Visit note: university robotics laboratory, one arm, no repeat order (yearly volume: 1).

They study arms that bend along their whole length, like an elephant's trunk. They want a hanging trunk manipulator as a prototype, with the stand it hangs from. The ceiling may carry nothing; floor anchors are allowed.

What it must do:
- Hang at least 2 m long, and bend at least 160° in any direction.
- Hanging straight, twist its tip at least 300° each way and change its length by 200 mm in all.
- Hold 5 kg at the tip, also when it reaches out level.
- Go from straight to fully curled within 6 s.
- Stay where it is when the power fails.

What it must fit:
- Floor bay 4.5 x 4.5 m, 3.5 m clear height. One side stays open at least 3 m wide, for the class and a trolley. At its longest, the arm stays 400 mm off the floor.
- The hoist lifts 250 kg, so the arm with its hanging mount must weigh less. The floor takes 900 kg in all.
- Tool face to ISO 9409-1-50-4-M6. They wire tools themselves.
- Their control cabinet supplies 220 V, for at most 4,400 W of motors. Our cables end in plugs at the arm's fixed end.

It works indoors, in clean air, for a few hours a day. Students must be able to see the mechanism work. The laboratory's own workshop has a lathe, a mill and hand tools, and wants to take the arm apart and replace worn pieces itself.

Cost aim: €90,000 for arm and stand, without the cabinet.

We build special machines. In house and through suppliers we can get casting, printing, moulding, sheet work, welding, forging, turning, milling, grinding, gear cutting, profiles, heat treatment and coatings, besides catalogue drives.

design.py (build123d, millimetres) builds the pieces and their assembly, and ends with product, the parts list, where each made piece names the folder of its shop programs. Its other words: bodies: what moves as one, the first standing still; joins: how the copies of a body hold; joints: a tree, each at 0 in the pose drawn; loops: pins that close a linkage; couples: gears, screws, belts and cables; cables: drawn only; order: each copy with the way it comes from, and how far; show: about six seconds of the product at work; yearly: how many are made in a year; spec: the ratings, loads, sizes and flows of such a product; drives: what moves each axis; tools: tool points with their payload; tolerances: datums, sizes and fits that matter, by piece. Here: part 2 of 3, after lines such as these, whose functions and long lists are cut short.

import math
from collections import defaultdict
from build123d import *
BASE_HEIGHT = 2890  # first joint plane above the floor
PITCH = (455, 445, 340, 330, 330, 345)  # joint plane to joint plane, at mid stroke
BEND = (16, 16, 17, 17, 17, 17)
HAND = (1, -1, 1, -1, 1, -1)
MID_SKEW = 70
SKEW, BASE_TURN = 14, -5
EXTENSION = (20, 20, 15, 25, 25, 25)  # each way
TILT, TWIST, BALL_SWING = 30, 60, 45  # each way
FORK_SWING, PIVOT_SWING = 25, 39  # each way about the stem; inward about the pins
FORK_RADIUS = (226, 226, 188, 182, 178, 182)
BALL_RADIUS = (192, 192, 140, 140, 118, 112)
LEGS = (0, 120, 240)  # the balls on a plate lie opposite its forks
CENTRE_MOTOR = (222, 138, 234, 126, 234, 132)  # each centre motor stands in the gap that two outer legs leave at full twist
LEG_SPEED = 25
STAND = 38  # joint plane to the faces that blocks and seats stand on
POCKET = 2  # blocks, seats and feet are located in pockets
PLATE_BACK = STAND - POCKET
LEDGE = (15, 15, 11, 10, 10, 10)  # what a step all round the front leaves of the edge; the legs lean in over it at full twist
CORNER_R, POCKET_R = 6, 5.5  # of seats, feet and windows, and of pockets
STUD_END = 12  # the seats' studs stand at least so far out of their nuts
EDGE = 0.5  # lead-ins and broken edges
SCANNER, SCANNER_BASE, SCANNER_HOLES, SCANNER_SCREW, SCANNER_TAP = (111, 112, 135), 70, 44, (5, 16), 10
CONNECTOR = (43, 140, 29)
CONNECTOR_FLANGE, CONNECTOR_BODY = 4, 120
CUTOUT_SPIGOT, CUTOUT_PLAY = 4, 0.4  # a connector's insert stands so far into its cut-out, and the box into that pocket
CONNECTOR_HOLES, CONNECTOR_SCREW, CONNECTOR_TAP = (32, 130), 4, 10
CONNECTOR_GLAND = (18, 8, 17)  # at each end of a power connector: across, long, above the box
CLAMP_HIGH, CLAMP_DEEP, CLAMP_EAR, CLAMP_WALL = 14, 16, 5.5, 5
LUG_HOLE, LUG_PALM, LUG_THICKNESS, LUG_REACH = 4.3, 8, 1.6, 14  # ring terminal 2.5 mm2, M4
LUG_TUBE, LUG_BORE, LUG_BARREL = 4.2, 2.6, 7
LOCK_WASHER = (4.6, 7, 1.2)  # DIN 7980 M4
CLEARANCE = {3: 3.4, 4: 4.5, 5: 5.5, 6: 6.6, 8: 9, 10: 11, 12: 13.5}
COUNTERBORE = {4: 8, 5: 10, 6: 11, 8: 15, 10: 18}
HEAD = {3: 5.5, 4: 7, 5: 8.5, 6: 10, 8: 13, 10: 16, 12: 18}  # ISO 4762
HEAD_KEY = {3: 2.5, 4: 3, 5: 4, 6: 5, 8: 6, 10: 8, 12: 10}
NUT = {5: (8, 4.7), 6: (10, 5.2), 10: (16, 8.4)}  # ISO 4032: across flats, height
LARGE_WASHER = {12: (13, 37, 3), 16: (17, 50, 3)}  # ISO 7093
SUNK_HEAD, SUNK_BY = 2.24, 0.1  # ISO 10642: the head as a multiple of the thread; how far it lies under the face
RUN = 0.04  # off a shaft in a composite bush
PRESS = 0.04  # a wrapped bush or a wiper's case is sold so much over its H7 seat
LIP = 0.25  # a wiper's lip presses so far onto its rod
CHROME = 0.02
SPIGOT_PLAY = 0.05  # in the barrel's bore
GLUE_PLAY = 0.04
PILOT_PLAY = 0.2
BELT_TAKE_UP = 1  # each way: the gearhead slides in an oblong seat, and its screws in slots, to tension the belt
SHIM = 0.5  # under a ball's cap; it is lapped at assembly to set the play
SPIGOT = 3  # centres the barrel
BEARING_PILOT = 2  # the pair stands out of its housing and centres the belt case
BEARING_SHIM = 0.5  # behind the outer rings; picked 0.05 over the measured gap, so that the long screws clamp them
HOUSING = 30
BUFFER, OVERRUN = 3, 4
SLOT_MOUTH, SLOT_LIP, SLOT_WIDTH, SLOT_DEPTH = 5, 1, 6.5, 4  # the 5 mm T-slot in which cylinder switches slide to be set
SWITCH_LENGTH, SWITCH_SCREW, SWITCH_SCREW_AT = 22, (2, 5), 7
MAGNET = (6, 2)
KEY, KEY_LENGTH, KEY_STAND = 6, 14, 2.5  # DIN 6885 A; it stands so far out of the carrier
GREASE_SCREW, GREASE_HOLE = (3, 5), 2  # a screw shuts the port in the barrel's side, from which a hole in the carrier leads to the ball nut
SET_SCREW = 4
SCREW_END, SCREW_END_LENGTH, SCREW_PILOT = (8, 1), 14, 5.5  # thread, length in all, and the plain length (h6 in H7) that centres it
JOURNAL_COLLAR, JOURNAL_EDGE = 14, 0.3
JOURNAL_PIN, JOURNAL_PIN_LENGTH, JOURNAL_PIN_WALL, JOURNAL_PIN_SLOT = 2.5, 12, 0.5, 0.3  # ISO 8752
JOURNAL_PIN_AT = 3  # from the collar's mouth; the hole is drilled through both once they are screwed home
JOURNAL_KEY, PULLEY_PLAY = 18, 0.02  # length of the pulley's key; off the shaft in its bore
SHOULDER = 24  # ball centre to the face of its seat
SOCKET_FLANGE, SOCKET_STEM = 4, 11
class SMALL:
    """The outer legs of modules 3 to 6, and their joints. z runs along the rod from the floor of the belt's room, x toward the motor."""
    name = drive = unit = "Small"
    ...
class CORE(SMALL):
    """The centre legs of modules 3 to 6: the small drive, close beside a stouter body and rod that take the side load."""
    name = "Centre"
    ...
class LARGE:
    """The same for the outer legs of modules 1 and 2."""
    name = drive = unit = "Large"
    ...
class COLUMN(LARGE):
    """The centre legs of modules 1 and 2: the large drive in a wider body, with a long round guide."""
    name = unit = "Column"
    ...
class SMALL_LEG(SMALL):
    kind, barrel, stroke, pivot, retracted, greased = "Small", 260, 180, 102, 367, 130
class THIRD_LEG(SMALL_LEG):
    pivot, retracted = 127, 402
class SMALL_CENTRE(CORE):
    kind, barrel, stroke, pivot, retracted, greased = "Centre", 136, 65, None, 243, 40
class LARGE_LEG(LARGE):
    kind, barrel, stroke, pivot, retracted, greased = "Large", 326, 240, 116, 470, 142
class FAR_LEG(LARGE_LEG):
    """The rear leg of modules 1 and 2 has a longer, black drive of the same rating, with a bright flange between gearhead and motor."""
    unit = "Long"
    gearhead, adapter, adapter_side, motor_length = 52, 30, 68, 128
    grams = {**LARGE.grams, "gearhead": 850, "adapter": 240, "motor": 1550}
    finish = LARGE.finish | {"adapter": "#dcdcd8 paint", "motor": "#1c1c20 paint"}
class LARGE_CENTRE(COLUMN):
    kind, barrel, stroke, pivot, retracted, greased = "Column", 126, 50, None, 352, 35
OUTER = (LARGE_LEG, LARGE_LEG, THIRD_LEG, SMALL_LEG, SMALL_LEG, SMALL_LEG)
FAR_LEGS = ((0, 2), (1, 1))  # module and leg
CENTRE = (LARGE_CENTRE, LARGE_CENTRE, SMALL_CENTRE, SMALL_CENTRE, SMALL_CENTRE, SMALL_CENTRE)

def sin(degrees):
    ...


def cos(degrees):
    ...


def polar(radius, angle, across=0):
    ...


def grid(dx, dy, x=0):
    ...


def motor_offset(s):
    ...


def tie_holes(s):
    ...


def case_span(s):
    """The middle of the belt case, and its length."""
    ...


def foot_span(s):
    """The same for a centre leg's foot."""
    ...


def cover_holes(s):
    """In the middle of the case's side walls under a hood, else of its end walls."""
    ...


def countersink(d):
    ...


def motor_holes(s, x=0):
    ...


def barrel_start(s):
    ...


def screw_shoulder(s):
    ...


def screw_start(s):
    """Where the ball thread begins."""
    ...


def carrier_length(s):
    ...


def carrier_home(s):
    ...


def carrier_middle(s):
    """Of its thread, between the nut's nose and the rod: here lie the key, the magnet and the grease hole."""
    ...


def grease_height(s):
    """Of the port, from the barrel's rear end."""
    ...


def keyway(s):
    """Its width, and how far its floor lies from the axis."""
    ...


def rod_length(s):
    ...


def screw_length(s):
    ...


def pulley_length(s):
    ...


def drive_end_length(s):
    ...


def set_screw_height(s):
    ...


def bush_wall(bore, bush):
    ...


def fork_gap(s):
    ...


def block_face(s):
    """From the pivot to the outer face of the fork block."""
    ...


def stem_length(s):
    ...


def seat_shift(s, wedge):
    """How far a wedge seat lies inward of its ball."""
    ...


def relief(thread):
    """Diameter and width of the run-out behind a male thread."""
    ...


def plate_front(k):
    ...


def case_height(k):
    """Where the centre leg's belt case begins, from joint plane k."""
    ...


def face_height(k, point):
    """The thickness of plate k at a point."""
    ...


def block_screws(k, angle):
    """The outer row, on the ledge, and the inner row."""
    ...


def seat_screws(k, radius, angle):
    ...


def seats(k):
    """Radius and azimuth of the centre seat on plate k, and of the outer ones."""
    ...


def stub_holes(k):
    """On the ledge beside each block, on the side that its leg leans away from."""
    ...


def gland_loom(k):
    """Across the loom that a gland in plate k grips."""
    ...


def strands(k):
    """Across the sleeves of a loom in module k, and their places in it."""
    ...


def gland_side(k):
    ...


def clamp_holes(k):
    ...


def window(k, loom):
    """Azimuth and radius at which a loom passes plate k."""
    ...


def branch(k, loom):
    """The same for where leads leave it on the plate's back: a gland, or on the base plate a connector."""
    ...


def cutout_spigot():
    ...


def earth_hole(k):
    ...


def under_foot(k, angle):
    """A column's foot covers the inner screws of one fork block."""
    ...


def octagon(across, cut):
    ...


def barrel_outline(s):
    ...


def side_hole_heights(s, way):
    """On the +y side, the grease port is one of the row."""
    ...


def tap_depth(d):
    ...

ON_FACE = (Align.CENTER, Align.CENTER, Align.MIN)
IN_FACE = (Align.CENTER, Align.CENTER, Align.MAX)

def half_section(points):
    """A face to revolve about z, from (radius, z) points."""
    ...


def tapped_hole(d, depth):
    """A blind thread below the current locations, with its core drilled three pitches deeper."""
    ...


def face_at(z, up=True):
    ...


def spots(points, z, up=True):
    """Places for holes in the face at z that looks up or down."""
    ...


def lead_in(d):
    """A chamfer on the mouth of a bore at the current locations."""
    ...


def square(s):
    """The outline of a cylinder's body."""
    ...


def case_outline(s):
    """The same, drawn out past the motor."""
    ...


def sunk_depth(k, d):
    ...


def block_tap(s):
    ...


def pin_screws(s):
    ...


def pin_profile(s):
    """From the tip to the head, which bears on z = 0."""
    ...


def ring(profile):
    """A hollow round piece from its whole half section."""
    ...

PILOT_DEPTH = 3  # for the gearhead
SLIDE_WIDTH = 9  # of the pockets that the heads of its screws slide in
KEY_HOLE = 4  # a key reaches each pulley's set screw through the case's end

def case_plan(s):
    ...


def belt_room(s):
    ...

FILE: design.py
def belt_case(s):
    x = motor_offset(s)
    with BuildPart() as part:
        extrude(face_at(s.hood) * case_plan(s), amount=s.case - s.hood)
        extrude(belt_room(s), amount=s.case - s.case_wall, mode=Mode.SUBTRACT)
        if s.hood:  # the long screws bear on the floor, under the belt
            with spots(tie_holes(s), 0, up=False):
                Cylinder(head_room(s.tie) / 2, s.case - s.case_wall, align=IN_FACE, mode=Mode.SUBTRACT)
        with spots([(0, 0)], s.case):  # seat of the bearing pair
            CounterBoreHole(s.nut_room / 2, s.bearing / 2, BEARING_PILOT)
            lead_in(s.bearing)
        with spots([(x, 0)], s.case):
            Hole(s.nut_room / 2)
        for depth, more, taper in ((PILOT_DEPTH, 0, 0), (EDGE, 2 * EDGE, 45)):  # oblong seat of the gearhead, and its lead-in
            with BuildSketch(face_at(s.case, up=False)):
                with Locations((x, 0)):
                    SlotOverall(*[size + more for size in gearhead_seat(s)])
            extrude(amount=depth, taper=taper, mode=Mode.SUBTRACT)
        with spots(tie_holes(s), s.case):
            Hole(CLEARANCE[s.tie] / 2)
        with BuildSketch():  # the gearhead's screws go in from the cover's side, and slide in slots
            with Locations(*motor_holes(s, x)):
                SlotCenterToCenter(2 * BELT_TAKE_UP, CLEARANCE[s.motor_screw])
        extrude(amount=s.case, mode=Mode.SUBTRACT)
        with BuildSketch():
            with Locations(*motor_holes(s, x)):
                if slide_room(s) > SLIDE_WIDTH:
                    SlotOverall(slide_room(s), SLIDE_WIDTH)
                else:
                    Circle(SLIDE_WIDTH / 2)
        extrude(amount=s.case - s.case_wall, mode=Mode.SUBTRACT)
        with spots(cover_holes(s), s.hood, up=False):
            tapped_hole(s.cover_screw, cover_tap(s))
        with Locations(Plane((0, 0, set_screw_height(s)), (0, 1, 0), (1, 0, 0))):
            Hole(KEY_HOLE / 2)
    return part.part


def gearhead_seat(s):
    return s.pilot + PILOT_PLAY + 2 * BELT_TAKE_UP, s.pilot + PILOT_PLAY


def slide_room(s):
    """Along the pocket that the head of a gearhead's screw slides in."""
    return HEAD[s.motor_screw] + 2 * BELT_TAKE_UP


def cover_tap(s):
    return 3 * s.cover_screw + 1


def head_room(d):
    return HEAD[d] + 0.5


def case_cover(s):
    """It comes off by itself: the long screws bear on the case, and their heads stand flush in its holes."""
    with BuildPart() as part:
        with BuildSketch():
            Polygon(*case_outline(s), align=None)
            with Locations(*tie_holes(s)):
                Circle(head_room(s.tie) / 2, mode=Mode.SUBTRACT)
        extrude(amount=s.cover)
        with spots(cover_holes(s), 0, up=False):
            CounterSinkHole(CLEARANCE[s.cover_screw] / 2, countersink(s.cover_screw) / 2, counter_sink_angle=90)
    return part.part


def case_hood(s):
    """Rounded over both pulleys and along its edges."""
    (middle, length), high = case_span(s), s.cover + s.hood
    with BuildPart() as part:
        extrude(face_at(-s.cover) * case_plan(s), amount=high)
        with BuildSketch(Plane.XZ):
            with Locations((middle, s.hood)):
                Rectangle(length, 2 * high)
            for end, radius in zip((0, -1), s.hood_ends):
                fillet(vertices().group_by(Axis.Y)[0].sort_by(Axis.X)[end], radius)
        extrude(amount=s.case_width, both=True, mode=Mode.INTERSECT)
        with BuildSketch(Plane.YZ):
            with Locations((0, s.hood)):
                RectangleRounded(s.case_width, 2 * high, s.hood_edge)
        extrude(amount=length, both=True, mode=Mode.INTERSECT)
        extrude(belt_room(s), amount=s.hood, mode=Mode.SUBTRACT)
        with spots(cover_holes(s), -s.cover, up=False):
            CounterBoreHole(CLEARANCE[s.cover_screw] / 2, head_room(s.cover_screw) / 2, high - s.hood_grip)
    return part.part


def leg_foot(s):
    """Closes a centre leg's belt case and holds it on its plate."""
    middle, length = foot_span(s)
    with BuildPart() as part:
        with BuildSketch():
            with Locations((middle, 0)):
                RectangleRounded(length, s.foot_width, CORNER_R)
        extrude(amount=s.foot)
        with spots(tie_holes(s), 0, up=False):
            CounterBoreHole(CLEARANCE[s.tie] / 2, COUNTERBORE[s.tie] / 2, s.foot - s.foot_floor)
        with spots(cover_holes(s), 0, up=False):
            CounterSinkHole(CLEARANCE[s.cover_screw] / 2, countersink(s.cover_screw) / 2, counter_sink_angle=90)
        with spots(grid(*s.foot_holes), s.foot):
            Hole(CLEARANCE[s.foot_screw] / 2)
    return part.part


def bearing_shoulder(s):
    return s.nut_room + 1


def bearing_seat_depth(s):
    return s.bearing_pair - BEARING_PILOT + BEARING_SHIM


def bearing_housing(s):
    with BuildPart() as part:
        with BuildSketch():
            Polygon(*square(s), align=None)
            with Locations(*tie_holes(s)):
                Circle(CLEARANCE[s.tie] / 2, mode=Mode.SUBTRACT)
        extrude(amount=HOUSING)
        with spots([(0, 0)], HOUSING):
            Cylinder((s.bore - SPIGOT_PLAY) / 2, SPIGOT, align=ON_FACE)
        chamfer(part.faces().sort_by(Axis.Z)[-1].edges(), EDGE)
        with spots([(0, 0)], 0, up=False):
            CounterBoreHole(bearing_shoulder(s) / 2, s.bearing / 2, bearing_seat_depth(s))
            lead_in(s.bearing)
    return part.part


def barrel(s):
    """A length of extruded cylinder profile, with its bore honed and its keyway broached to size; the two sides that lie in a fork are milled."""
    with BuildPart() as part:
        with BuildSketch():
            Polygon(*barrel_outline(s), align=None)
            Circle(s.bore / 2, mode=Mode.SUBTRACT)
            Rectangle(*keyway(s)[::-1], align=(Align.MAX, Align.CENTER), mode=Mode.SUBTRACT)
        extrude(amount=s.barrel)
        for z, up, screw in ((0, False, s.tie), (s.barrel, True, s.cap_screw)):
            with spots([(0, 0)], z, up):
                lead_in(s.bore)
            with spots(tie_holes(s), z, up):
                tapped_hole(screw, tap_depth(screw))
        with Locations(Plane((0, s.side / 2, grease_height(s)), (1, 0, 0), (0, 1, 0))):
            Cylinder(GREASE_SCREW[0] / 2, s.side / 2, align=IN_FACE, mode=Mode.SUBTRACT)
        for way in (1, -1) if s.pivot else ():
            with Locations(Plane((0, way * s.side / 2, s.pivot - barrel_start(s)), (1, 0, 0), (0, way, 0))):  # seat of a pivot bush
                Cylinder(s.pin_bush[0] / 2, s.side / 2, align=IN_FACE, mode=Mode.SUBTRACT)
                lead_in(s.pin_bush[0])
            for z in side_hole_heights(s, way):
                with Locations(Plane((0, way * s.side / 2, z), (1, 0, 0), (0, way, 0))):
                    tapped_hole(s.side_hole, s.side_hole_depth)
    return part.part


def cap_bores(s, top):
    """Half section of a front cap's bore, from the front: wiper, bush, and the shoulder that the bush stops on."""
    (wiper, deep), (bush, long) = s.wiper, s.rod_bush
    return [(wiper / 2 + EDGE, top), (wiper / 2, top - EDGE), (wiper / 2, top - deep), (bush / 2 + EDGE, top - deep), (bush / 2, top - deep - EDGE), (bush / 2, top - deep - long), (s.rod / 2 + 0.5, top - deep - long)]


def front_cap(s):
    with BuildPart() as part:
        with BuildSketch():
            Polygon(*square(s), align=None)
        extrude(amount=s.cap)
        Cylinder((s.bore - SPIGOT_PLAY) / 2, s.cap_spigot, align=IN_FACE)
        chamfer(part.faces().sort_by(Axis.Z)[0].edges(), EDGE)
        revolve(half_section([(0, s.cap), *cap_bores(s, s.cap), (s.rod / 2 + 0.5, -s.cap_spigot), (0, -s.cap_spigot)]), Axis.Z, mode=Mode.SUBTRACT)
        with spots(tie_holes(s), s.cap):
            CounterBoreHole(CLEARANCE[s.cap_screw] / 2, head_room(s.cap_screw) / 2, s.cap_screw + 0.5)
    return part.part


def guide_floor(s):
    return s.cap + s.guide_length - s.gland_thread_length - 2 * s.gland_thread[1]


def guide_bores(s):
    """From the front: the gland's thread and its run-out, then one bore for both bushes."""
    (d, pitch), bush, top, floor, rear = s.gland_thread, s.rod_bush[0], s.cap + s.guide_length, guide_floor(s), -s.cap_spigot
    return [(d / 2, top), (d / 2, floor + 2 * pitch), (d / 2 + 0.25, floor + 2 * pitch), (d / 2 + 0.25, floor), (bush / 2 + EDGE, floor), (bush / 2, floor - EDGE), (bush / 2, rear + EDGE), (bush / 2 + EDGE, rear)]


def make_column_guide():
    s = COLUMN
    with BuildPart() as part:
        with BuildSketch():
            Polygon(*square(s), align=None)
            with Locations(*tie_holes(s)):
                Circle(CLEARANCE[s.tie] / 2, mode=Mode.SUBTRACT)
        extrude(amount=s.cap)
        Cylinder(s.guide / 2, s.cap + s.guide_length, align=ON_FACE)
        Cylinder((s.bore - SPIGOT_PLAY) / 2, s.cap_spigot, align=IN_FACE)
        for end in (0, -1):
            chamfer(part.faces().sort_by(Axis.Z)[end].edges(), EDGE)
        revolve(half_section([(0, s.cap + s.guide_length), *guide_bores(s), (0, -s.cap_spigot)]), Axis.Z, mode=Mode.SUBTRACT)
    return part.part


def gland_profile(s):
    """The outside, from the threaded end to the front."""
    (d, pitch), (neck, width), end = s.gland_thread, relief(s.gland_thread), -s.gland_thread_length
    return [(d / 2 - 1, end), (d / 2, end + 1), (d / 2, -width), (neck / 2, -width), (neck / 2, 0), (s.guide / 2, 0), (s.guide / 2, s.gland - 1), (s.guide / 2 - 1, s.gland)]


def gland_holes(s):
    return [polar(s.guide / 2 - 5.5, a) for a in (90, 270)]


def make_column_gland():
    s = COLUMN
    free = s.rod / 2 + 0.5
    with BuildPart() as part:
        revolve(half_section([*gland_profile(s), *cap_bores(s, s.gland)[:3], (free, s.gland - s.wiper[1]), (free, -s.gland_thread_length)]), Axis.Z)
        with spots(gland_holes(s), s.gland):  # for the pin spanner
            Cylinder(2, 5, align=IN_FACE, mode=Mode.SUBTRACT)
    return part.part


def carrier_radius(s):
    return (s.bore - s.slide_play) / 2


def carrier_side(s, angle):
    """A place on the carrier's rim at its middle, with z outward and x along the rod."""
    return Location(Plane((*polar(carrier_radius(s), angle), carrier_middle(s)), (0, 0, 1), (*polar(1, angle), 0)))


def magnet_angle(s):
    """Toward the slot that the switches lie in."""
    return s.slot_faces[0] + round(math.degrees(math.atan2(s.slots[-1], s.side / 2 - SLOT_DEPTH)))


def nut_carrier(s):
    """Takes the ball nut from behind and the rod from the front, and guides both in the barrel; its key keeps them from turning."""
    with BuildPart() as part:
        Cylinder(carrier_radius(s), carrier_length(s), align=ON_FACE)
        chamfer(part.edges().filter_by(GeomType.CIRCLE), EDGE)
        with spots([(0, 0)], 0, up=False):
            CounterBoreHole(s.nut_thread[0] / 2, (s.nut + PILOT_PLAY) / 2, s.nut_length)
            lead_in(s.nut + PILOT_PLAY)
        with BuildSketch(carrier_side(s, 180)):
            SlotOverall(KEY_LENGTH + GLUE_PLAY, KEY + GLUE_PLAY)
        extrude(amount=KEY_STAND - KEY, mode=Mode.SUBTRACT)
        with Locations(carrier_side(s, magnet_angle(s))):
            Cylinder(MAGNET[0] / 2 + 0.05, MAGNET[1] + 0.5, align=IN_FACE, mode=Mode.SUBTRACT)
        with Locations(carrier_side(s, 90)):
            Cylinder(GREASE_HOLE / 2, carrier_radius(s), align=IN_FACE, mode=Mode.SUBTRACT)
    return part.part


def buffer_sizes(s):
    return max(s.bore - (7 if s.drive == "Small" else 10), s.rod + 1), s.bore - 1


def buffer(s):
    """A rubber ring that cushions an end of the stroke."""
    return sleeve(*buffer_sizes(s), BUFFER)


def rod_diameter(s):
    """Ground, before the chrome goes on."""
    return s.rod - RUN - 2 * CHROME


def rod_tap(s):
    return s.stud_thread_length + 2


def rod(s):
    (d, pitch), (neck, width), r, top = s.nut_thread, relief(s.nut_thread), rod_diameter(s) / 2, rod_length(s)
    thread, core, hole = s.stud_thread[0] / 2, (s.stud_thread[0] - s.stud_thread[1]) / 2, s.rod_bore / 2
    drilled = [(core, top - rod_tap(s)), (core, top - rod_tap(s) - 6), (hole, top - rod_tap(s) - 6)] if core > hole else [(hole, top - rod_tap(s))]
    return ring([(hole, 0), (d / 2 - pitch, 0), (d / 2, pitch), (d / 2, s.nose - width), (neck / 2, s.nose - width), (neck / 2, s.nose), (r, s.nose),
                 (r, top - 1.5), (r - EDGE, top), (thread, top), (thread, top - rod_tap(s)), *drilled])


def journal_profile(s):
    """The outside, from the pulley's end, over the nut's thread, its round run-out and the bearing seat (k5), to the collar's mouth."""
    end, seat, (neck, width), edge = s.pulley_top - drive_end_length(s), s.case - BEARING_PILOT, relief((s.journal, 1)), JOURNAL_EDGE
    drive, r, collar = (s.drive_end - PULLEY_PLAY) / 2, s.journal / 2, JOURNAL_COLLAR / 2
    return [(drive - EDGE, end), (drive, end + EDGE), (drive, s.pulley_top), (r - EDGE, s.pulley_top), (r, s.pulley_top + EDGE), (r, seat), (neck / 2, seat + width / 2), (r, seat + width),
            (r, screw_shoulder(s)), (collar, screw_shoulder(s)), (collar, screw_start(s) - edge), (collar - edge, screw_start(s))]


def journal_depths():
    """Of the thread in the collar, and of its core."""
    return [SCREW_END_LENGTH + pitches * SCREW_END[1] for pitches in (1.5, 3)]


def journal_key_seat(s):
    """Its floor, with x along the journal."""
    return Plane((key_top(s.drive_end, s.drive_key) - s.drive_key, 0, s.pulley_top - drive_end_length(s) / 2), (0, 0, 1), (1, 0, 0))


def journal_pin_axis(s):
    return Plane((0, 0, screw_start(s) - JOURNAL_PIN_AT), (0, 0, 1), (1, 0, 0))


def make_small_screw_journal():
    """It lies as in the cylinder."""
    s, (d, pitch), (tapped, drilled) = SMALL, SCREW_END, journal_depths()
    points = journal_profile(s)
    with BuildPart() as part:
        with BuildSketch(Plane.XZ):
            with BuildLine():
                Polyline(*points[7:], (0, points[-1][1]), (0, points[0][1]), *points[:6])
                ThreePointArc(*points[5:8])
            make_face()
        revolve(axis=Axis.Z)
        with spots([(0, 0)], screw_start(s)):
            CounterBoreHole((d - pitch) / 2, d / 2, tapped, drilled)
            Cone(d / 2, d / 2 + JOURNAL_EDGE, JOURNAL_EDGE, align=IN_FACE, mode=Mode.SUBTRACT)
        with BuildSketch(journal_key_seat(s)):  # DIN 6885, P9
            SlotOverall(JOURNAL_KEY, s.drive_key)
        extrude(amount=s.drive_key, mode=Mode.SUBTRACT)
        with Locations(journal_pin_axis(s)):
            Hole(JOURNAL_PIN / 2)
    return part.part


def make_small_belt_case():
    return belt_case(SMALL)


def make_centre_belt_case():
    return belt_case(CORE)


def make_large_belt_case():
    return belt_case(LARGE)


def make_column_belt_case():
    return belt_case(COLUMN)


def make_small_case_cover():
    return case_hood(SMALL)


def make_large_case_cover():
    return case_cover(LARGE)


def make_small_foot():
    return leg_foot(CORE)


def make_column_foot():
    return leg_foot(COLUMN)


def make_small_bearing_housing():
    return bearing_housing(SMALL)


def make_centre_bearing_housing():
    return bearing_housing(CORE)


def make_large_bearing_housing():
    return bearing_housing(LARGE)


def make_column_bearing_housing():
    return bearing_housing(COLUMN)


def make_small_barrel():
    return barrel(SMALL_LEG)


def make_third_module_barrel():
    return barrel(THIRD_LEG)


def make_centre_barrel():
    return barrel(SMALL_CENTRE)


def make_large_barrel():
    return barrel(LARGE_LEG)


def make_column_barrel():
    return barrel(LARGE_CENTRE)


def make_small_front_cap():
    return front_cap(SMALL)


def make_centre_front_cap():
    return front_cap(CORE)


def make_large_front_cap():
    return front_cap(LARGE)


def make_small_nut_carrier():
    return nut_carrier(SMALL)


def make_centre_nut_carrier():
    return nut_carrier(CORE)


def make_large_nut_carrier():
    return nut_carrier(LARGE)


def make_column_nut_carrier():
    return nut_carrier(COLUMN)


def make_small_buffer():
    return buffer(SMALL)


def make_centre_buffer():
    return buffer(CORE)


def make_large_buffer():
    return buffer(LARGE)


def make_column_buffer():
    return buffer(COLUMN)


def make_small_rod():
    return rod(SMALL_LEG)


def make_third_module_rod():
    return rod(THIRD_LEG)


def make_centre_rod():
    return rod(SMALL_CENTRE)


def make_large_rod():
    return rod(LARGE_LEG)


def make_column_rod():
    return rod(LARGE_CENTRE)


# ---------------------------------------------------------------- bought parts
def cap_screw(d, length):
    """ISO 4762."""
    r, head = d / 2, HEAD[d] / 2
    with BuildPart() as part:
        revolve(half_section([(0, -length), (r - 0.1 * d, -length), (r, 0.1 * d - length), (r, 0), (head, 0), (head, 0.9 * d), (head - 0.1 * d, d), (0, d)]), Axis.Z)
        with BuildSketch(face_at(d)):
            RegularPolygon(HEAD_KEY[d] / 2, 6, major_radius=False)
        extrude(amount=-0.55 * d, mode=Mode.SUBTRACT)
    return part.part


def sunk_screw(d, length):
    """ISO 10642."""
    r, head = d / 2, SUNK_HEAD * d / 2
    with BuildPart() as part:
        revolve(half_section([(0, -length), (r - 0.1 * d, -length), (r, 0.1 * d - length), (r, r - head), (head, 0), (0, 0)]), Axis.Z)
        with BuildSketch():
            RegularPolygon((d + 1) / 4, 6, major_radius=False)
        extrude(amount=-0.44 * d, mode=Mode.SUBTRACT)
    return part.part


def set_screw(d, length):
    """ISO 4026."""
    with BuildPart() as part:
        revolve(half_section([(0, -length), (0.39 * d, -length), (d / 2, 0.11 * d - length), (d / 2, 0), (0, 0)]), Axis.Z)
        with BuildSketch():
            RegularPolygon(d / 4, 6, major_radius=False)
        extrude(amount=-0.4 * length, mode=Mode.SUBTRACT)
    return part.part


def nut(d, flats, high, crown=0):
    """ISO 4032 or 4035, or ISO 10511 with the crown that holds its insert."""
    cut = flats * (1 / cos(30) - 1) / 2
    with BuildPart() as part:
        with BuildSketch():
            RegularPolygon(flats / 2, 6, major_radius=False)
        extrude(amount=high)
        revolve(half_section([(d / 2, 0), (flats / 2 - 0.1, 0), (flats / 2 + cut, 0.8 * cut), (flats / 2 + cut, high - 0.8 * cut), (flats / 2 - 0.1, high), (d / 2, high)]), Axis.Z, mode=Mode.INTERSECT)
        if crown:
            revolve(half_section([(d / 2, high), (0.47 * flats, high), (0.4 * flats, crown), (d / 2, crown)]), Axis.Z)
    return part.part


def stud(d, length):
    """A length of threaded rod."""
    with BuildPart() as part:
        Cylinder(d / 2, length, align=IN_FACE)
        chamfer(part.edges().filter_by(GeomType.CIRCLE), 0.1 * d)
    return part.part


def sleeve(bore, outside, length):
    return ring([(bore / 2, 0), (outside / 2, 0), (outside / 2, length), (bore / 2, length)])


def rod_bush(s):
    return sleeve(s.rod, s.rod_bush[0] + PRESS, s.rod_bush[1])


def flanged_bush(bore, bush, bend):
    """The flange seats on z = 0. Its bend clears the fillet of what runs in it, and is drawn as a chamfer"""
    (outside, length, rim), wall = bush, bush_wall(bore, bush)
    return ring([(bore / 2, wall - length), (outside / 2 - 0.2, wall - length), ((outside + PRESS) / 2, wall - length + 0.6), ((outside + PRESS) / 2, 0), (rim / 2, 0), (rim / 2, wall), (bore / 2 + bend, wall), (bore / 2, wall - bend)])


def bearing_shim(s):
    return sleeve(s.shim_bore, s.bearing - 0.1, BEARING_SHIM)


def parallel_key(size, length):
    with BuildPart() as part:
        with BuildSketch():
            SlotOverall(length, size)
        extrude(amount=size)
    return part.part


def journal_pin():
    """A spring pin as it sits in its hole, with its slot in the line of the load."""
    with BuildPart() as part:
        Cylinder(JOURNAL_PIN / 2, JOURNAL_PIN_LENGTH)
        chamfer(part.edges().filter_by(GeomType.CIRCLE), JOURNAL_PIN_WALL / 2)
        Hole(JOURNAL_PIN / 2 - JOURNAL_PIN_WALL)
        Box(JOURNAL_PIN_SLOT, JOURNAL_PIN, JOURNAL_PIN_LENGTH, align=(Align.CENTER, Align.MAX, Align.CENTER), mode=Mode.SUBTRACT)
    return part.part


def wiper(s):
    r, (d, high) = s.rod / 2, s.wiper
    return ring([(r + 1, 0), ((d + PRESS) / 2, 0), ((d + PRESS) / 2, high), (r + 2, high), (r + 0.6, high + 1.5), (r - LIP, high + 1.5), (r + 1, high - 1)])


def bearing_ring(s, outer):
    """One ring of a matched pair of angular contact bearings; the inner one is drawn with its balls' cage."""
    a, b = s.journal / 2, s.bearing / 2
    third, w = (b - a) / 3.5, s.bearing_pair
    if outer:
        return ring([(b - third, 0), (b - 0.3, 0), (b, 0.3), (b, w - 0.3), (b - 0.3, w), (b - third, w)])
    cage = b - third - 0.03
    return ring([(a, 0), (a + third, 0), (a + third, 1.5), (cage, 1.5), (cage, w / 2 - 1), (a + third, w / 2 - 1), (a + third, w / 2 + 1), (cage, w / 2 + 1), (cage, w - 1.5), (a + third, w - 1.5), (a + third, w), (a, w)])


def key_top(d, key):
    return d / 2 + 0.4 * key


def keyed_end(s, d, key):
    """A shaft end under a pulley, with its parallel key toward +x."""
    length = drive_end_length(s)
    with Locations((0, 0, s.pulley_top)):
        Cylinder(d / 2, length, align=IN_FACE)
    with Locations((key_top(d, key) / 2, 0, s.pulley_top - 0.5)):
        Box(key_top(d, key), key, length - 2, align=IN_FACE)


def screw_end(s):
    """The outside of a screw's machined end, up to the ball thread."""
    z = screw_start(s)
    if not s.journal_collar:
        return [(s.journal / 2, s.pulley_top), (s.journal / 2, z)]
    r, (neck, width), tip, pilot = SCREW_END[0] / 2, relief(SCREW_END), z - SCREW_END_LENGTH, z - SCREW_PILOT
    return [(r - EDGE, tip), (r, tip + EDGE), (r, pilot - width), (neck / 2, pilot - width), (neck / 2, pilot - EDGE), (r, pilot), (r, z)]


def screw_end_thread(s):
    """Its size, and where it begins and ends."""
    if not s.journal_collar:
        return (s.journal, 1), s.pulley_top, s.case - BEARING_PILOT + 1
    return SCREW_END, screw_end(s)[0][1], screw_end(s)[2][1]


def ball_screw(s):
    """Rolled screw, with its fixed end machined; it lies as in the cylinder."""
    z, r, end = screw_start(s), s.screw / 2, screw_end(s)
    with BuildPart() as part:
        revolve(half_section([(0, end[0][1]), *end, (r, z), (r, z + screw_length(s) - 1), (r - 1, z + screw_length(s)), (0, z + screw_length(s))]), Axis.Z)
        if s.journal_collar:
            with Locations(journal_pin_axis(s)):
                Hole(JOURNAL_PIN / 2)
        else:
            keyed_end(s, s.drive_end, s.drive_key)
    return part.part


def ball_nut(s):
    """Round nut with a threaded nose."""
    r, nose, end = s.screw / 2 + 0.05, s.nut_thread[0] / 2, s.nut_length + s.nose
    with BuildPart() as part:
        revolve(half_section([(r, 0), (s.nut / 2, 0), (s.nut / 2, s.nut_length), (nose, s.nut_length), (nose, end - 0.8), (nose - 0.8, end), (r, end)]), Axis.Z)
        with spots([polar((s.nut + s.screw) / 4, a) for a in (90, 270)], 0, up=False):  # for the pin spanner
            Cylinder(1.5, 3, align=IN_FACE, mode=Mode.SUBTRACT)
    return part.part


def pitch_radius(s):
    return s.teeth * s.tooth / (2 * math.pi)


def pulley(s, d, key):
    """Toothed pulley with flanges, hub and keyway; it lies as in the belt case."""
    bottom, r = s.pulley_top - pulley_length(s), pitch_radius(s) - s.belt_land
    with BuildPart() as part:
        with BuildSketch(face_at(bottom + s.pulley_rim)):
            Circle(r)
            with PolarLocations(r, s.teeth, start_angle=180 / s.teeth):
                Trapezoid(0.7 * s.tooth, s.tooth_depth + 0.3, 76, rotation=90, align=(Align.CENTER, Align.MIN), mode=Mode.SUBTRACT)
        extrude(amount=s.pulley_face)
        with Locations((0, 0, bottom), (0, 0, bottom + s.pulley_rim + s.pulley_face)):
            Cylinder(s.pulley_flange / 2, s.pulley_rim, align=ON_FACE)
        with Locations((0, 0, s.pulley_top)):
            Cylinder(s.hub / 2, s.hub_length, align=IN_FACE)
        Hole(d / 2)
        Box(key_top(d, key) + 0.2, key, 3 * s.pulley_top, align=(Align.MIN, Align.CENTER, Align.CENTER), mode=Mode.SUBTRACT)
        with Locations(Plane((s.hub, 0, set_screw_height(s)), (0, 1, 0), (1, 0, 0))):
            Cylinder(SET_SCREW / 2, s.hub, align=IN_FACE, mode=Mode.SUBTRACT)
    return part.part

def belt_point(s, along, out):
    """The point that lies so far round the belt from the top of the first pulley, and so far outside the pitch line."""
    x, r = motor_offset(s), pitch_radius(s)
    half = x + math.pi * r
    way, along = (1, along) if along < half else (-1, along - half)
    u, v = (along - x / 2, r + out) if along < x else (x / 2 + (r + out) * math.sin((along - x) / r), (r + out) * math.cos((along - x) / r))
    return x / 2 + way * u, way * v


def belt(s):
    x = motor_offset(s)
    tooth = [(-0.3, -0.03), (-0.18, 1), (0.18, 1), (0.3, -0.03)]
    inside = [belt_point(s, (i + 0.5 + u) * s.tooth, -s.belt_land - depth * s.tooth_depth) for i in range(s.belt_teeth) for u, depth in tooth]
    with BuildPart() as part:
        with BuildSketch(face_at(s.pulley_top - s.hub_length - s.pulley_rim - (s.pulley_face + s.belt_width) / 2)):
            with Locations((x / 2, 0)):
                SlotCenterToCenter(x, 2 * (pitch_radius(s) + s.belt_back))
            Polygon(*inside[::-1], align=None, mode=Mode.SUBTRACT)
        extrude(amount=s.belt_width)
    return part.part


def motor_body(s, z, length):
    """A length of a drive's square body, its corners cut away for the flange screws."""
    with BuildSketch(face_at(z)) as section:
        Rectangle(s.motor, s.motor)
        for x, y in motor_holes(s):
            reach = s.motor / 2 - abs(x) + HEAD[s.motor_screw] / 2 + 0.7
            with Locations((math.copysign(s.motor / 2, x), math.copysign(s.motor / 2, y))):
                RectangleRounded(2 * reach, 2 * reach, HEAD[s.motor_screw] / 2, mode=Mode.SUBTRACT)
    return extrude(section.sketch, amount=length)


def gearhead(s):
    """The drive's parts lie as on the belt case, about their own axis."""
    with BuildPart() as part:
        with BuildSketch(face_at(s.case)):
            RectangleRounded(s.motor, s.motor, 2)
            with Locations(*motor_holes(s)):
                Circle(s.motor_screw / 2, mode=Mode.SUBTRACT)
        extrude(amount=s.motor_flange)
        motor_body(s, s.case + s.motor_flange, s.gearhead - s.motor_flange)
        with Locations((0, 0, s.case)):
            Cylinder(s.pilot / 2 - 0.02, PILOT_DEPTH - 0.5, align=IN_FACE)
        with spots([(0, 0)], s.case - PILOT_DEPTH, up=False):
            Cylinder(s.shaft / 2 + 2.03, 20, align=IN_FACE, mode=Mode.SUBTRACT)
        with spots([(0, 0)], s.case + 10):
            Cylinder(s.shaft / 2 + 6, 7, align=ON_FACE, mode=Mode.SUBTRACT)
    return part.part


def output_shaft(s):
    """With the planet carrier that keeps it in the gearhead."""
    with BuildPart() as part:
        with Locations((0, 0, s.pulley_top)):
            Cylinder(s.shaft / 2 + 2, s.case + 11 - s.pulley_top, align=ON_FACE)
        with Locations((0, 0, s.case + 10.05)):
            Cylinder(s.shaft / 2 + 5.5, 6.9, align=ON_FACE)
        keyed_end(s, s.shaft, s.shaft_key)
    return part.part


PLUG = (8, 12, 14)  # on the drive's outer side: high, wide, long


def motor_end(s):
    return s.case + s.gearhead + s.adapter + s.motor_length


def plug_height(s, encoder):
    return motor_end(s) + (s.encoder / 2 if encoder else -2 * PLUG[2])


def adapter(s):
    with BuildPart() as part:
        with BuildSketch(face_at(s.case + s.gearhead)):
            Polygon(*octagon(s.adapter_side, s.corner), align=None)
        extrude(amount=s.adapter)
    return part.part


def servo_motor(s):
    with BuildPart() as part:
        motor_body(s, motor_end(s) - s.motor_length, s.motor_length)
        with Locations((s.motor / 2 + PLUG[0] / 2, -PLUG[1] / 2, plug_height(s, False))):  # power and brake plug
            Box(*PLUG)
    return part.part


def encoder(s):
    with BuildPart() as part:
        motor_body(s, motor_end(s), s.encoder)
        with Locations((s.motor / 2 + PLUG[0] / 2, PLUG[1] / 2, plug_height(s, True))):  # signal plug
            Box(*PLUG)
    return part.part


def limit_switch():
    """It lies in the barrel's slot, where its set screw lifts it against the lips; x = 0 is the barrel's face."""
    with BuildPart() as part:
        with Locations((-SLOT_LIP, 0, 0)):
            Box(SLOT_DEPTH - SLOT_LIP - 0.3, SLOT_WIDTH - 0.3, SWITCH_LENGTH, align=(Align.MAX, Align.CENTER, Align.CENTER))
        Box(2 * SLOT_LIP + 1, SLOT_MOUTH - 0.3, SWITCH_LENGTH)
        with Locations(Plane((0, 0, SWITCH_SCREW_AT), (0, 1, 0), (1, 0, 0))):
            Hole(SWITCH_SCREW[0] / 2)
    return part.part


def magnet():
    with BuildPart() as part:
        Cylinder(MAGNET[0] / 2, MAGNET[1], align=ON_FACE)
    return part.part


def connector(glands):
    with BuildPart() as part:
        with BuildSketch():
            RectangleRounded(*CONNECTOR[:2], 4)
            with Locations(*grid(*CONNECTOR_HOLES)):
                Circle(CLEARANCE[CONNECTOR_SCREW] / 2, mode=Mode.SUBTRACT)
        extrude(amount=CONNECTOR_FLANGE)
        with BuildSketch():
            RectangleRounded(CONNECTOR[0], CONNECTOR_BODY, 5)
        extrude(amount=CONNECTOR[2])
        if glands:
            with Locations((0, 0, CONNECTOR_GLAND[2])):
                Cylinder(CONNECTOR_GLAND[0] / 2, CONNECTOR_BODY + 2 * CONNECTOR_GLAND[1], rotation=(90, 0, 0))
        with BuildSketch(face_at(CONNECTOR[2])):  # the mouth that the cabinet's plug enters
            RectangleRounded(CONNECTOR[0] - 8, CONNECTOR_BODY - 8, 3)
        extrude(amount=-12, mode=Mode.SUBTRACT)
        with BuildSketch():  # the back of the insert
            RectangleRounded(*cutout_spigot(), CORNER_R)
        extrude(amount=-CUTOUT_SPIGOT)
        chamfer(part.faces().sort_by(Axis.Z)[0].edges(), EDGE)
    return part.part


def earth_lug():
    """Its palm lies on z = 0, and the wire leaves along +x."""
    barrel_face = Plane((LUG_REACH - LUG_BARREL, 0, LUG_TUBE / 2), (0, 1, 0), (1, 0, 0))
    with BuildPart() as part:
        with BuildSketch():
            Circle(LUG_PALM / 2)
            Polygon((0, -LUG_PALM / 2), (LUG_PALM / 2, -LUG_PALM / 2), (LUG_REACH - LUG_BARREL + 1, -0.5), (LUG_REACH - LUG_BARREL + 1, 0.5), (LUG_PALM / 2, LUG_PALM / 2), (0, LUG_PALM / 2), align=None)
            Circle(LUG_HOLE / 2, mode=Mode.SUBTRACT)
        extrude(amount=LUG_THICKNESS)
        for d, mode in ((LUG_TUBE - 0.1, Mode.ADD), (LUG_BORE, Mode.SUBTRACT)):
            with Locations(barrel_face):
                Cylinder(d / 2, LUG_BARREL, align=ON_FACE, mode=mode)
    return part.part


def safety_scanner():
    """It stands on z = 0 and looks along +x; its window lies between foot and cap."""
    deep, wide, high = SCANNER
    with BuildPart() as part:
        with BuildSketch():
            RectangleRounded(deep, wide, 12)
        extrude(amount=SCANNER_BASE)
        with Locations((0, 0, SCANNER_BASE)):
            Cylinder(48, high - SCANNER_BASE, align=ON_FACE)
        with Locations((0, 0, high - 20)):
            Cylinder(54, 20, align=ON_FACE)
        with spots(grid(SCANNER_HOLES, SCANNER_HOLES), 0, up=False):
            tapped_hole(SCANNER_SCREW[0], SCANNER_TAP)
    return part.part


def gland_depth(k):
    """A gland reaches into a shared plate's window, and stands in a pocket of the base plate."""
    return CLAMP_DEEP if k else POCKET


def loom_gland(k):
    """Its ears lie on z = 0. The two halves and their rubber insert are drawn as one"""
    with BuildPart() as part:
        with BuildSketch(face_at(-gland_depth(k))):
            RectangleRounded(gland_side(k) - 0.5, gland_side(k) - 0.5, CORNER_R)
        extrude(amount=CLAMP_DEEP + CLAMP_HIGH)
        with BuildSketch():
            SlotOverall(gland_side(k) + 4 * CLAMP_EAR, 2 * CLAMP_EAR)
            with Locations(*clamp_holes(k)):
                Circle(CLEARANCE[CONNECTOR_SCREW] / 2, mode=Mode.SUBTRACT)
        extrude(amount=CONNECTOR_FLANGE)
        d, places = strands(max(k - 1, 0))
        with Locations(*places):
            Hole(d / 2)
    return part.part


# ---------------------------------------------------------------- where everything lies
PIECES, PLACES, BODIES = {}, defaultdict(list), defaultdict(list, base=[])
JOINS, JOINTS, LOOPS, COUPLES, DRIVES, CABLES = [], [], [], [], [], []
FLIP = Rot(180, 0, 0)

# The frame of each joint plane: z toward the tip, x toward the first fork
SPINE = [Location(Plane((0, 0, BASE_HEIGHT), (1, 0, 0), (0, 0, -1)))]
for k in range(6):
    SPINE.append(SPINE[k] * Pos(0, 0, PITCH[k]) * Rot(0, -BEND[k], 0))
PLANES = [place * Rot(0, 0, 180 * k + BASE_TURN + SKEW * sum(HAND[:k])) for k, place in enumerate(SPINE)]
PLATE_NAMES = ("Base plate", "First plate", "Second plate", "Third plate", "Fourth plate", "Fifth plate", "Tip plate")
PLATE_BODIES = ("base", *[f"plate {k}" for k in range(1, 7)])


def at(place, x=0, y=0, z=0):
    return [round(v, 4) for v in (place * Pos(x, y, z)).position]


def way(place, x=0, y=0, z=1):
    return [round(v, 6) for v in ((place * Pos(x, y, z)).position - place.position).normalized()]


def put(name, place, body):
    """One more copy of a piece; gives the copy's name."""
    PLACES[name].append(place)
    BODIES[body].append(f"{name}-{len(PLACES[name])}")
    return BODIES[body][-1]


def step(copies, place, travel, x=0, y=0, z=1):
    return {"put": copies if isinstance(copies, list) else [copies], "from": way(place, x, y, z), "travel": travel}


def screws(d, length, place, points, body, kind="Screw"):
    """Screws whose heads bear on z = 0 of place, as one step."""
    return step([put(f"{kind} M{d}x{length}", place * Pos(x, y, 0), body) for x, y in points], place, length + d + 4)


def hinge(name, on, moves, place, axis=(0, 0, 1), **more):
    JOINTS.append({"name": name, "type": "hinge", "on": on, "moves": moves, "at": at(place), "axis": way(place, *axis), **more})


def lock(*pairs):
    """Locks threads that are loaded to and fro."""
    JOINS.extend([a, b, "glue"] for a, b in pairs)  # threadlocker of medium strength, which a spanner undoes


def last(name):
    return f"{name}-{len(PLACES[name])}"


def ball_joint(name, s, wedge, stud_place, ball, rod_copy, plate_body):
    """The steps that set a seat in its pocket, and those that screw a ball joint into it; ball lies in the joint plane with x outward."""
    socket_place, rod_body = ball * Rot(0, -wedge, 0), f"{name} rod"
    seat = put(f"{s.drive} {'wedge' if wedge else 'flat'} seat", ball * Pos(-seat_shift(s, wedge), 0, STAND) * FLIP, plate_body)
    stud = put(f"{s.name} ball stud", stud_place, rod_body)
    cap = put(f"{s.drive} ball cap", socket_place, plate_body)
    socket = put(f"{s.drive} ball socket", socket_place, plate_body)
    shim = put(f"{s.drive} ball shim", socket_place * Pos(0, 0, SHOULDER - SOCKET_FLANGE - SHIM), plate_body)
    lock((stud, rod_copy), (cap, socket), (socket, seat))
    along, across = Vector(way(socket_place)), Vector(way(stud_place))
    cap_step = step(cap, stud_place, 90, z=-1)
    if along.get_angle(across) > 1:
        cap_step["turn"] = {"at": at(socket_place), "axis": list(along.cross(across).normalized()), "angle": along.get_angle(across)}
    joint = {"group": f"{name} ball", "steps": [{"put": [stud]}, cap_step, step(shim, socket_place, 30), step(socket, socket_place, 30)]}
    return step(seat, ball, 20, z=-1), [joint, step(f"@{name} ball", socket_place, 20, z=-1)]


def working_stroke(k, s):
    """How far a rod of module k is out at each end of its work: an outer one is shortest at full tilt with the centre leg in, and longest at full twist."""
    if not s.pivot:
        return [PITCH[k] - case_height(k) - s.retracted + way * EXTENSION[k] for way in (-1, 1)]
    fork, ball = FORK_RADIUS[k], BALL_RADIUS[k]
    shortest = math.hypot(fork - ball * cos(TILT), PITCH[k] - EXTENSION[k] - ball * sin(TILT))
    longest = math.dist((fork, 0, 0), (*polar(ball, MID_SKEW + TWIST), PITCH[k]))
    return max(math.ceil(shortest + s.pivot - s.retracted), 0), math.ceil(longest + s.pivot - s.retracted)


def switch_heights(k, s):
    """Home, and the far limit."""
    return [carrier_home(s) + carrier_middle(s) + out for out in working_stroke(k, s)]


def length_name(s):
    """What a leg's barrel and rod are called after."""
    return "Third module" if s is THIRD_LEG else s.kind


def unit_parts(s):
    return ("gearhead", *["adapter"] * bool(s.adapter), "motor", "encoder")


def screw_journal(s, spindle, screw, body):
    """The copy that carries bearings and pulley; if it is not the screw, the steps that fit it, and those that fit its key once the nut is on."""
    if not s.journal_collar:
        return screw, [], []
    pin_place, key_place = spindle * Location(journal_pin_axis(s)), spindle * Location(journal_key_seat(s))
    journal, pin, key = put("Small screw journal", spindle, body), put("Journal pin", pin_place, body), put("Journal key", key_place, body)
    lock((journal, screw))
    JOINS.extend([[pin, journal, "press"], [key, journal, "press"]])
    return journal, [step(journal, spindle, 30, z=-1), step(pin, pin_place, 20)], [step(key, key_place, 10)]


def cylinder(name, k, s, place, length, body):
    """A servo cylinder of module k whose ball lies at z = length of place; gives the steps that build it."""
    drive, out, x, rod_body = s.drive, length - s.retracted, motor_offset(s), f"{name} rod"
    screw_body, shaft_body = f"{name} screw", f"{name} shaft"
    carriage, motor, front = place * Pos(0, 0, carrier_home(s) + out), place * Pos(x, 0, 0), place * Pos(0, 0, barrel_start(s) + s.barrel)
    spindle, seat = place * Rot(0, 0, 180), place * Pos(0, 0, s.case - BEARING_PILOT)
    long = s.barrel + HOUSING + s.case

    screw, runner = put(f"{s.kind} ball screw", spindle, screw_body), put(f"{s.kind} ball nut", carriage, rod_body)
    journal, fit_journal, fit_key = screw_journal(s, spindle, screw, screw_body)
    carrier = put(f"{s.name} nut carrier", carriage, rod_body)
    rod_copy = put(f"{length_name(s)} rod", carriage * Pos(0, 0, carrier_length(s) - s.nose), rod_body)
    housing = put(f"{s.name} bearing housing", place * Pos(0, 0, s.case), body)
    inner, outer = put(f"{drive} bearing inner rings", seat, screw_body), put(f"{drive} bearing outer rings", seat, body)
    shim = put(f"{drive} bearing shim", seat * Pos(0, 0, s.bearing_pair), body)
    thin_nut = put(f"Nut M{s.journal}x1", seat * FLIP, screw_body)
    tube = put(f"{length_name(s)} barrel", place * Pos(0, 0, barrel_start(s)), body)
    case = put(f"{s.name} belt case", place, body)
    unit = [put(f"{s.unit} {part}", motor, body) for part in unit_parts(s)] + [put(f"{s.unit} output shaft", motor, shaft_body)]
    screw_pulley = put("Small pulley" if drive == "Small" else "Large screw pulley", spindle, screw_body)
    motor_pulley = put("Small pulley" if drive == "Small" else "Large motor pulley", motor, shaft_body)
    belt_copy = put(f"{s.name} belt", place, body)
    grub = [put("Set screw M4x4", hub * Pos(key_top(d, key) + s.set_screw_length, 0, set_screw_height(s)) * Rot(0, 90, 0), turns)
            for hub, d, key, turns in ((spindle, s.drive_end, s.drive_key, screw_body), (motor, s.shaft, s.shaft_key, shaft_body))]
    cover = put(f"{s.name} case cover", place * Pos(0, 0, 0 if s.hood else -s.cover), body) if s.pivot else put(f"{s.unit} foot", place * Pos(0, 0, -s.foot), body)
    if s.pivot:
        ties = screws(s.tie, s.tie_length, place * Pos(0, 0, s.case - s.case_wall if s.hood else 0) * FLIP, tie_holes(s), body) | {"travel": s.tie_length + s.case}
    else:
        ties = screws(s.tie, s.tie_length + 5, place * Pos(0, 0, -s.foot_floor) * FLIP, tie_holes(s), body)
    if s.hood:
        lid_screws = screws(s.cover_screw, s.cover_screw_length, place * Pos(0, 0, s.hood - s.hood_grip) * FLIP, cover_holes(s), body)
    else:
        lid = s.cover if s.pivot else s.foot
        lid_screws = screws(s.cover_screw, s.cover_screw_length, place * Pos(0, 0, SUNK_BY - lid) * FLIP, cover_holes(s), body, "Sunk screw")
    lock((thin_nut, journal), (runner, carrier), (rod_copy, carrier))
    magnet_place, key_place = carriage * carrier_side(s, magnet_angle(s)), carriage * carrier_side(s, 180)
    magnet_copy, key_copy = put("Magnet", magnet_place * Pos(0, 0, -MAGNET[1] - 0.5), rod_body), put("Guide key", key_place * Pos(0, 0, KEY_STAND - KEY), rod_body)
    buffers = [put(f"{s.name} buffer", p, body) for p in (place * Pos(0, 0, barrel_start(s) + SPIGOT), front * Pos(0, 0, -s.cap_spigot - BUFFER))]
    slot = place * Rot(0, 0, s.slot_faces[0]) * Pos(s.side / 2, s.slots[-1], 0)
    switches = [put("Limit switch", slot * Pos(0, 0, z), body) for z in switch_heights(k, s)]
    jams = [put("Set screw M2x5", slot * Pos(SWITCH_SCREW[1] - SLOT_DEPTH, 0, z + SWITCH_SCREW_AT) * Rot(0, 90, 0), body) for z in switch_heights(k, s)]
    JOINS.extend([[magnet_copy, carrier, "glue"], [key_copy, carrier, "glue"], [buffers[0], housing, "glue"]])
    steps = [{"put": [screw, runner]}, *fit_journal, step(carrier, place, long), step(magnet_copy, magnet_place, 10), step(key_copy, key_place, 10), step(rod_copy, place, long),
             {"group": f"{name} housing", "steps": [{"put": [housing]}, step(buffers[0], place, 10)]}, step(f"@{name} housing", place, 80, z=-1),
             step(shim, place, 60, z=-1), step([inner, outer], place, 60, z=-1), step(thin_nut, place, 40, z=-1), *fit_key,
             step(tube, place, long + s.stroke), screws(*GREASE_SCREW, place * Pos(0, s.side / 2, barrel_start(s) + grease_height(s)) * Rot(-90, 0, 0), [(0, 0)], body),
             step(switches, place, long), step(jams, slot, 10, x=1, z=0), step(case, place, 50, z=-1), *[ties] * bool(s.pivot), step(unit, place, long + s.stroke),
             screws(s.motor_screw, s.motor_screw_length, motor * Pos(0, 0, s.case - s.case_wall) * FLIP, motor_holes(s), body) | {"travel": s.case + s.motor_screw_length},
             {"group": f"{name} belt", "steps": [{"put": [screw_pulley, motor_pulley]}, {"put": [belt_copy], "in_place": "wound"}]},  # the endless belt is laid over both pulleys
             step(f"@{name} belt", place, 40, z=-1),
             step(grub[0], place, 40, x=-1, z=0), step(grub[1], place, 40, x=1, z=0), step(cover, place, 20, z=-1), lid_screws, *[ties] * (not s.pivot)]

    if s.name == "Column":
        top = front * Pos(0, 0, s.cap + s.guide_length)
        guide, gland = put("Column guide", front, body), put("Column gland", top, body)
        bushes = [put("Large rod bush", front * Pos(0, 0, z), body) for z in (-s.cap_spigot, guide_floor(s) - s.rod_bush[1])]
        lip = put("Large wiper", top * Pos(0, 0, s.gland - s.wiper[1]), body)
        JOINS.extend([[bushes[0], guide, "press"], [bushes[1], guide, "press"], [lip, gland, "press"], [buffers[1], guide, "glue"]])
        steps += [{"group": f"{name} guide", "steps": [{"put": [guide]}, step(bushes[0], place, 30, z=-1), step(bushes[1], place, 45), step(buffers[1], place, 10, z=-1)]}, step(f"@{name} guide", place, 220),
                  screws(s.cap_screw, s.cap_screw_length, front * Pos(0, 0, s.cap), tie_holes(s), body), step(gland, place, 100), step(lip, place, 100)]
    else:
        cap = put(f"{s.name} front cap", front, body)
        bush = put(f"{s.name} rod bush", front * Pos(0, 0, cap_bores(s, s.cap)[-1][1]), body)
        lip = put(f"{s.name} wiper", front * Pos(0, 0, s.cap - s.wiper[1]), body)
        JOINS.extend([[bush, cap, "press"], [lip, cap, "press"], [buffers[1], cap, "glue"]])
        steps += [{"group": f"{name} cap", "steps": [{"put": [cap]}, step(bush, place, 35), step(lip, place, 15), step(buffers[1], place, 10, z=-1)]}, step(f"@{name} cap", place, s.stroke + 60),
                  screws(s.cap_screw, s.cap_screw_length, front * Pos(0, 0, s.cap - s.cap_screw - 0.5), tie_holes(s), body)]
    for side in (1, -1) if s.pivot else ():
        bush = put(f"{drive} pivot bush", place * Pos(0, side * s.side / 2, s.pivot) * Rot(-90 * side, 0, 0), body)
        JOINS.append([bush, tube, "press"])
        steps.append(step(bush, place, 20, y=side, z=0))

    JOINTS.append({"name": name, "type": "slide", "on": body, "moves": rod_body, "at": at(place, z=length), "axis": way(place), "range": [round(-out, 1), round(s.stroke - out, 1)]})
    hinge(screw_body, body, screw_body, place)
    hinge(shaft_body, body, shaft_body, motor)
    COUPLES.append({"follows": screw_body, "drive": name, "ratio": -360 / s.lead, "between": [screw, runner], "unit": True})
    COUPLES.append({"follows": shaft_body, "drive": screw_body, "between": [motor_pulley, screw_pulley], "belt": belt_copy})
    DRIVES.append({"joint": name, "by": [unit[0], unit[-1]], "rated": s.thrust, "peak": s.peak, "speed": LEG_SPEED, "brake": True})
    return steps


LEG_PLACES = {}  # (module, leg): place of the cylinder and its body


def centre_leg(k):
    """The steps that stand the cylinder on its plate, and those of its ball joint."""
    s, name = CENTRE[k], f"extension {k + 1}"
    place = PLANES[k] * Rot(0, 0, CENTRE_MOTOR[k]) * Pos(0, 0, case_height(k))
    length, plate_body = PITCH[k] - case_height(k), PLATE_BODIES[k + 1]
    steps = cylinder(name, k, s, place, length, PLATE_BODIES[k])
    JOINTS[-3]["range"] = [-EXTENSION[k], EXTENSION[k]]
    LEG_PLACES[k, None] = place, PLATE_BODIES[k]
    ball = ball_joint(name, s, 0, place * Pos(0, 0, length), PLANES[k + 1], last(f"{s.kind} rod"), plate_body)
    # Each range holds by itself, from the straight module with its centre leg at mid stroke. Together they share the balls' swing: the more skew, the less tilt.
    JOINTS.append({"name": f"module {k + 1}", "type": "ball", "on": f"{name} rod", "moves": plate_body, "at": at(PLANES[k + 1]), "axis": way(PLANES[k + 1]),
                   "range": {"tilt": [-TILT, TILT], "lean": [BEND[k] - TILT, BEND[k] + TILT], "turn": sorted(HAND[k] * (MID_SKEW + end * TWIST - SKEW) for end in (-1, 1))},
                   "after": {name: 0, f"module {k + 1}.tilt": 0, f"module {k + 1}.lean": BEND[k], f"module {k + 1}.turn": 0}})
    return [{"group": name, "steps": steps}, step(f"@{name}", place, 40), screws(s.foot_screw, s.foot_screw_length, place, grid(*s.foot_holes), PLATE_BODIES[k]) | {"travel": PITCH[k]}], ball


def leg_kind(k, i):
    return FAR_LEG if (k, i) in FAR_LEGS else OUTER[k]


def outer_leg(k, i):
    """The steps that fit the fork, those that hang the cylinder in it, and those of its ball joint."""
    s, name, base, plate_body = leg_kind(k, i), f"leg {k + 1}{'abc'[i]}", PLATE_BODIES[k], PLATE_BODIES[k + 1]
    pivot = PLANES[k] * Rot(0, 0, LEGS[i]) * Pos(FORK_RADIUS[k], 0, 0)
    ball = PLANES[k + 1] * Rot(0, 0, LEGS[i] + 180) * Pos(BALL_RADIUS[k], 0, 0)
    outward, line = Vector(way(pivot, 1, 0, 0)), ball.position - pivot.position
    across = line.cross(outward).normalized()
    fork_place = Location(Plane(pivot.position, across.cross(outward), outward))
    place = Location(Plane(pivot.position, across.cross(line), line)) * Pos(0, 0, -s.pivot)
    length, fork_body, body = s.pivot + line.length, f"{name} fork", f"{name} barrel"
    LEG_PLACES[k, i] = place, body

    face = pivot * Pos(-block_face(s), 0, 0)
    block_place = face * Location(Plane((0, 0, 0), (0, 1, 0), (-1, 0, 0)))
    block = put(f"{s.name} fork block", block_place, base)
    bushes = [put(f"{s.name} stem bush", p, base) for p in (block_place * FLIP, block_place * Pos(0, 0, s.block_length))]
    fork_copy = put(f"{s.name} fork", fork_place, fork_body)
    (size, pitch), shoulder = s.stem_thread, fork_place * Pos(0, 0, -s.fork_throat - s.fork_back - stem_length(s)) * FLIP
    washer, lock_nut = put(f"{s.name} stem washer", shoulder, fork_body), put(f"Lock nut M{size}x{pitch}", shoulder * Pos(0, 0, LARGE_WASHER[size][2]), fork_body)
    pins = [put(f"{s.name} pivot pin", fork_place * Pos(0, side * (fork_gap(s) / 2 + s.fork_arm), 0) * Rot(-90 * side, 0, 0), fork_body) for side in (1, -1)]
    keepers = [put(f"Set screw M{SET_SCREW}x{s.pin_screw_length}", fork_place * Pos(x, y, pin_profile(s)[3][0] + s.pin_screw_length), fork_body) for x, y in pin_screws(s)]
    JOINS.extend([bush, block, "press"] for bush in bushes)
    heads = PLATE_BACK + LEDGE[k], plate_front(k) - (sunk_depth(k, s.block_screw) if under_foot(k, LEGS[i]) else 0)
    fit = [{"group": fork_body, "steps": [{"put": [block]}, step(bushes[0], block_place, 25, z=-1), step(bushes[1], block_place, 25), step(fork_copy, fork_place, 90), step(washer, shoulder, 35), step(lock_nut, shoulder, 30)]},
           step(f"@{fork_body}", pivot, 250, 1, 0, 0),
           *[screws(s.block_screw, screw_for(head - STAND, block_tap(s) - 2), PLANES[k] * Pos(0, 0, head), row, base) for head, row in zip(heads, block_screws(k, LEGS[i]))]]

    swing = round(math.degrees(math.atan2(-line.dot(Vector(way(pivot, 0, 1, 0))), line.dot(Vector(way(pivot))))))
    hinge(fork_body, base, fork_body, fork_place, range=[-FORK_SWING - swing, FORK_SWING - swing])
    lean = round(line.get_angle(outward) - 90)
    hinge(f"{name} pivot", fork_body, body, fork_place, (0, -1, 0), range=[-lean, PIVOT_SWING - lean])
    steps = cylinder(name, k, s, place, length, body)
    joint = ball_joint(name, s, s.wedge, place * Pos(0, 0, length), ball, last(f"{length_name(s)} rod"), plate_body)
    LOOPS.append({"between": [f"{name} rod", plate_body], "at": at(ball), "axis": way(ball * Rot(0, -s.wedge, 0)), "type": "ball"})
    # The cylinder goes into its fork from outside, and the stud, which spins in its socket, is screwed into the rod by its flats
    path = [list(line.normalized() * -(s.stud_thread_length + 2)), list(outward * 80)]
    hang = [{"group": name, "steps": steps}, {"put": [f"@{name}"], "path": path}, step(pins[0], fork_place, 30, y=1, z=0), step(pins[1], fork_place, 30, y=-1, z=0), step(keepers, fork_place, 25)]
    return fit, hang, joint


def screw_for(grip, thread):
    """The longest stock screw that enters no further than thread."""
    return max(n for n in (10, 12, 14, 16, 20, 25, 30, 35, 40) if n <= grip + thread)


def earth_place(k):
    """On the plate's back, with x toward where the wire comes from."""
    return PLANES[k] * Pos(*earth_hole(k), PLATE_BACK) * Rot(0, 0, branch(k, 0)[0]) * FLIP


def earth_screw(k):
    place, body = earth_place(k), PLATE_BODIES[k]
    return [step(put("Earth lug", place, body), place, 10), step(put("Lock washer", place * Pos(0, 0, LUG_THICKNESS), body), place, 10),
            screws(CONNECTOR_SCREW, 10, place * Pos(0, 0, LUG_THICKNESS + LOCK_WASHER[2]), [(0, 0)], body)]


def gland_steps(k, place):
    name, body = f"Loom gland {gland_loom(k)}" if k else "Base gland", PLATE_BODIES[k]
    return [step(put(name, place, body), place, 30), screws(CONNECTOR_SCREW, 12, place * Pos(0, 0, CONNECTOR_FLANGE), clamp_holes(k), body)]


def stubs(k):
    place = PLANES[k] * Pos(0, 0, PLATE_BACK + LEDGE[k])
    return [step(put("Corner stub", place * Pos(*hole, 0), PLATE_BODIES[k]), place, 30) for hole in stub_holes(k)]


def seat_studs(k, holes, seat):
    """Studs in an outer seat, and their nuts under the plate."""
    d, body = OUTER[k - 1].seat_screw, PLATE_BODIES[k]
    root = STAND - 2 * d
    length = 5 * math.ceil((plate_front(k) + NUT[d][1] + STUD_END - root) / 5)
    studs = screws(d, length, PLANES[k] * Pos(0, 0, root + length), holes, body, "Stud")
    lock(*[(copy, seat) for copy in studs["put"]])
    return [studs, step([put(f"Hexagon nut M{d}", PLANES[k] * Pos(*hole, PLATE_BACK + face_height(k, hole)), body) for hole in holes], PLANES[k], length)]


def moving_plate(k, joints):
    """Plate k gets its seats and ball joints on the bench, one at a time, and is then hung on the centre rod of the module above."""
    s, body = OUTER[k - 1], PLATE_BODIES[k]
    built = [{"put": [put(PLATE_NAMES[k], PLANES[k] * Pos(0, 0, PLATE_BACK), body)]}]
    for (seat, _), (radius, angle) in zip(joints, seats(k)):
        holes, head = seat_screws(k, radius, angle), plate_front(k) - sunk_depth(k, s.seat_screw)
        if radius and k < 6:
            built += [seat, *seat_studs(k, holes, *seat["put"])]
        else:
            built += [seat, screws(s.seat_screw, screw_for(head - STAND, 12), PLANES[k] * Pos(0, 0, head), holes, body)]
    if k < 6:
        for azimuth, radius in (window(k, loom) for loom in (0, 1)):
            built += gland_steps(k, PLANES[k] * Rot(0, 0, azimuth) * Pos(radius, 0, PLATE_BACK) * Rot(0, 0, 90) * FLIP)
        built += earth_screw(k) + stubs(k)
    return [{"group": body, "steps": built + [s for _, joint in joints for s in joint]}, step(f"@{body}", PLANES[k - 1], 40)]


def lying(x, y, z, along, up=(0, 0, 1)):
    return Location(Plane((x, y, z), along, up))


def weld(*pairs):
    JOINS.extend([a, b, "weld"] for a, b in pairs)  # fillet welds
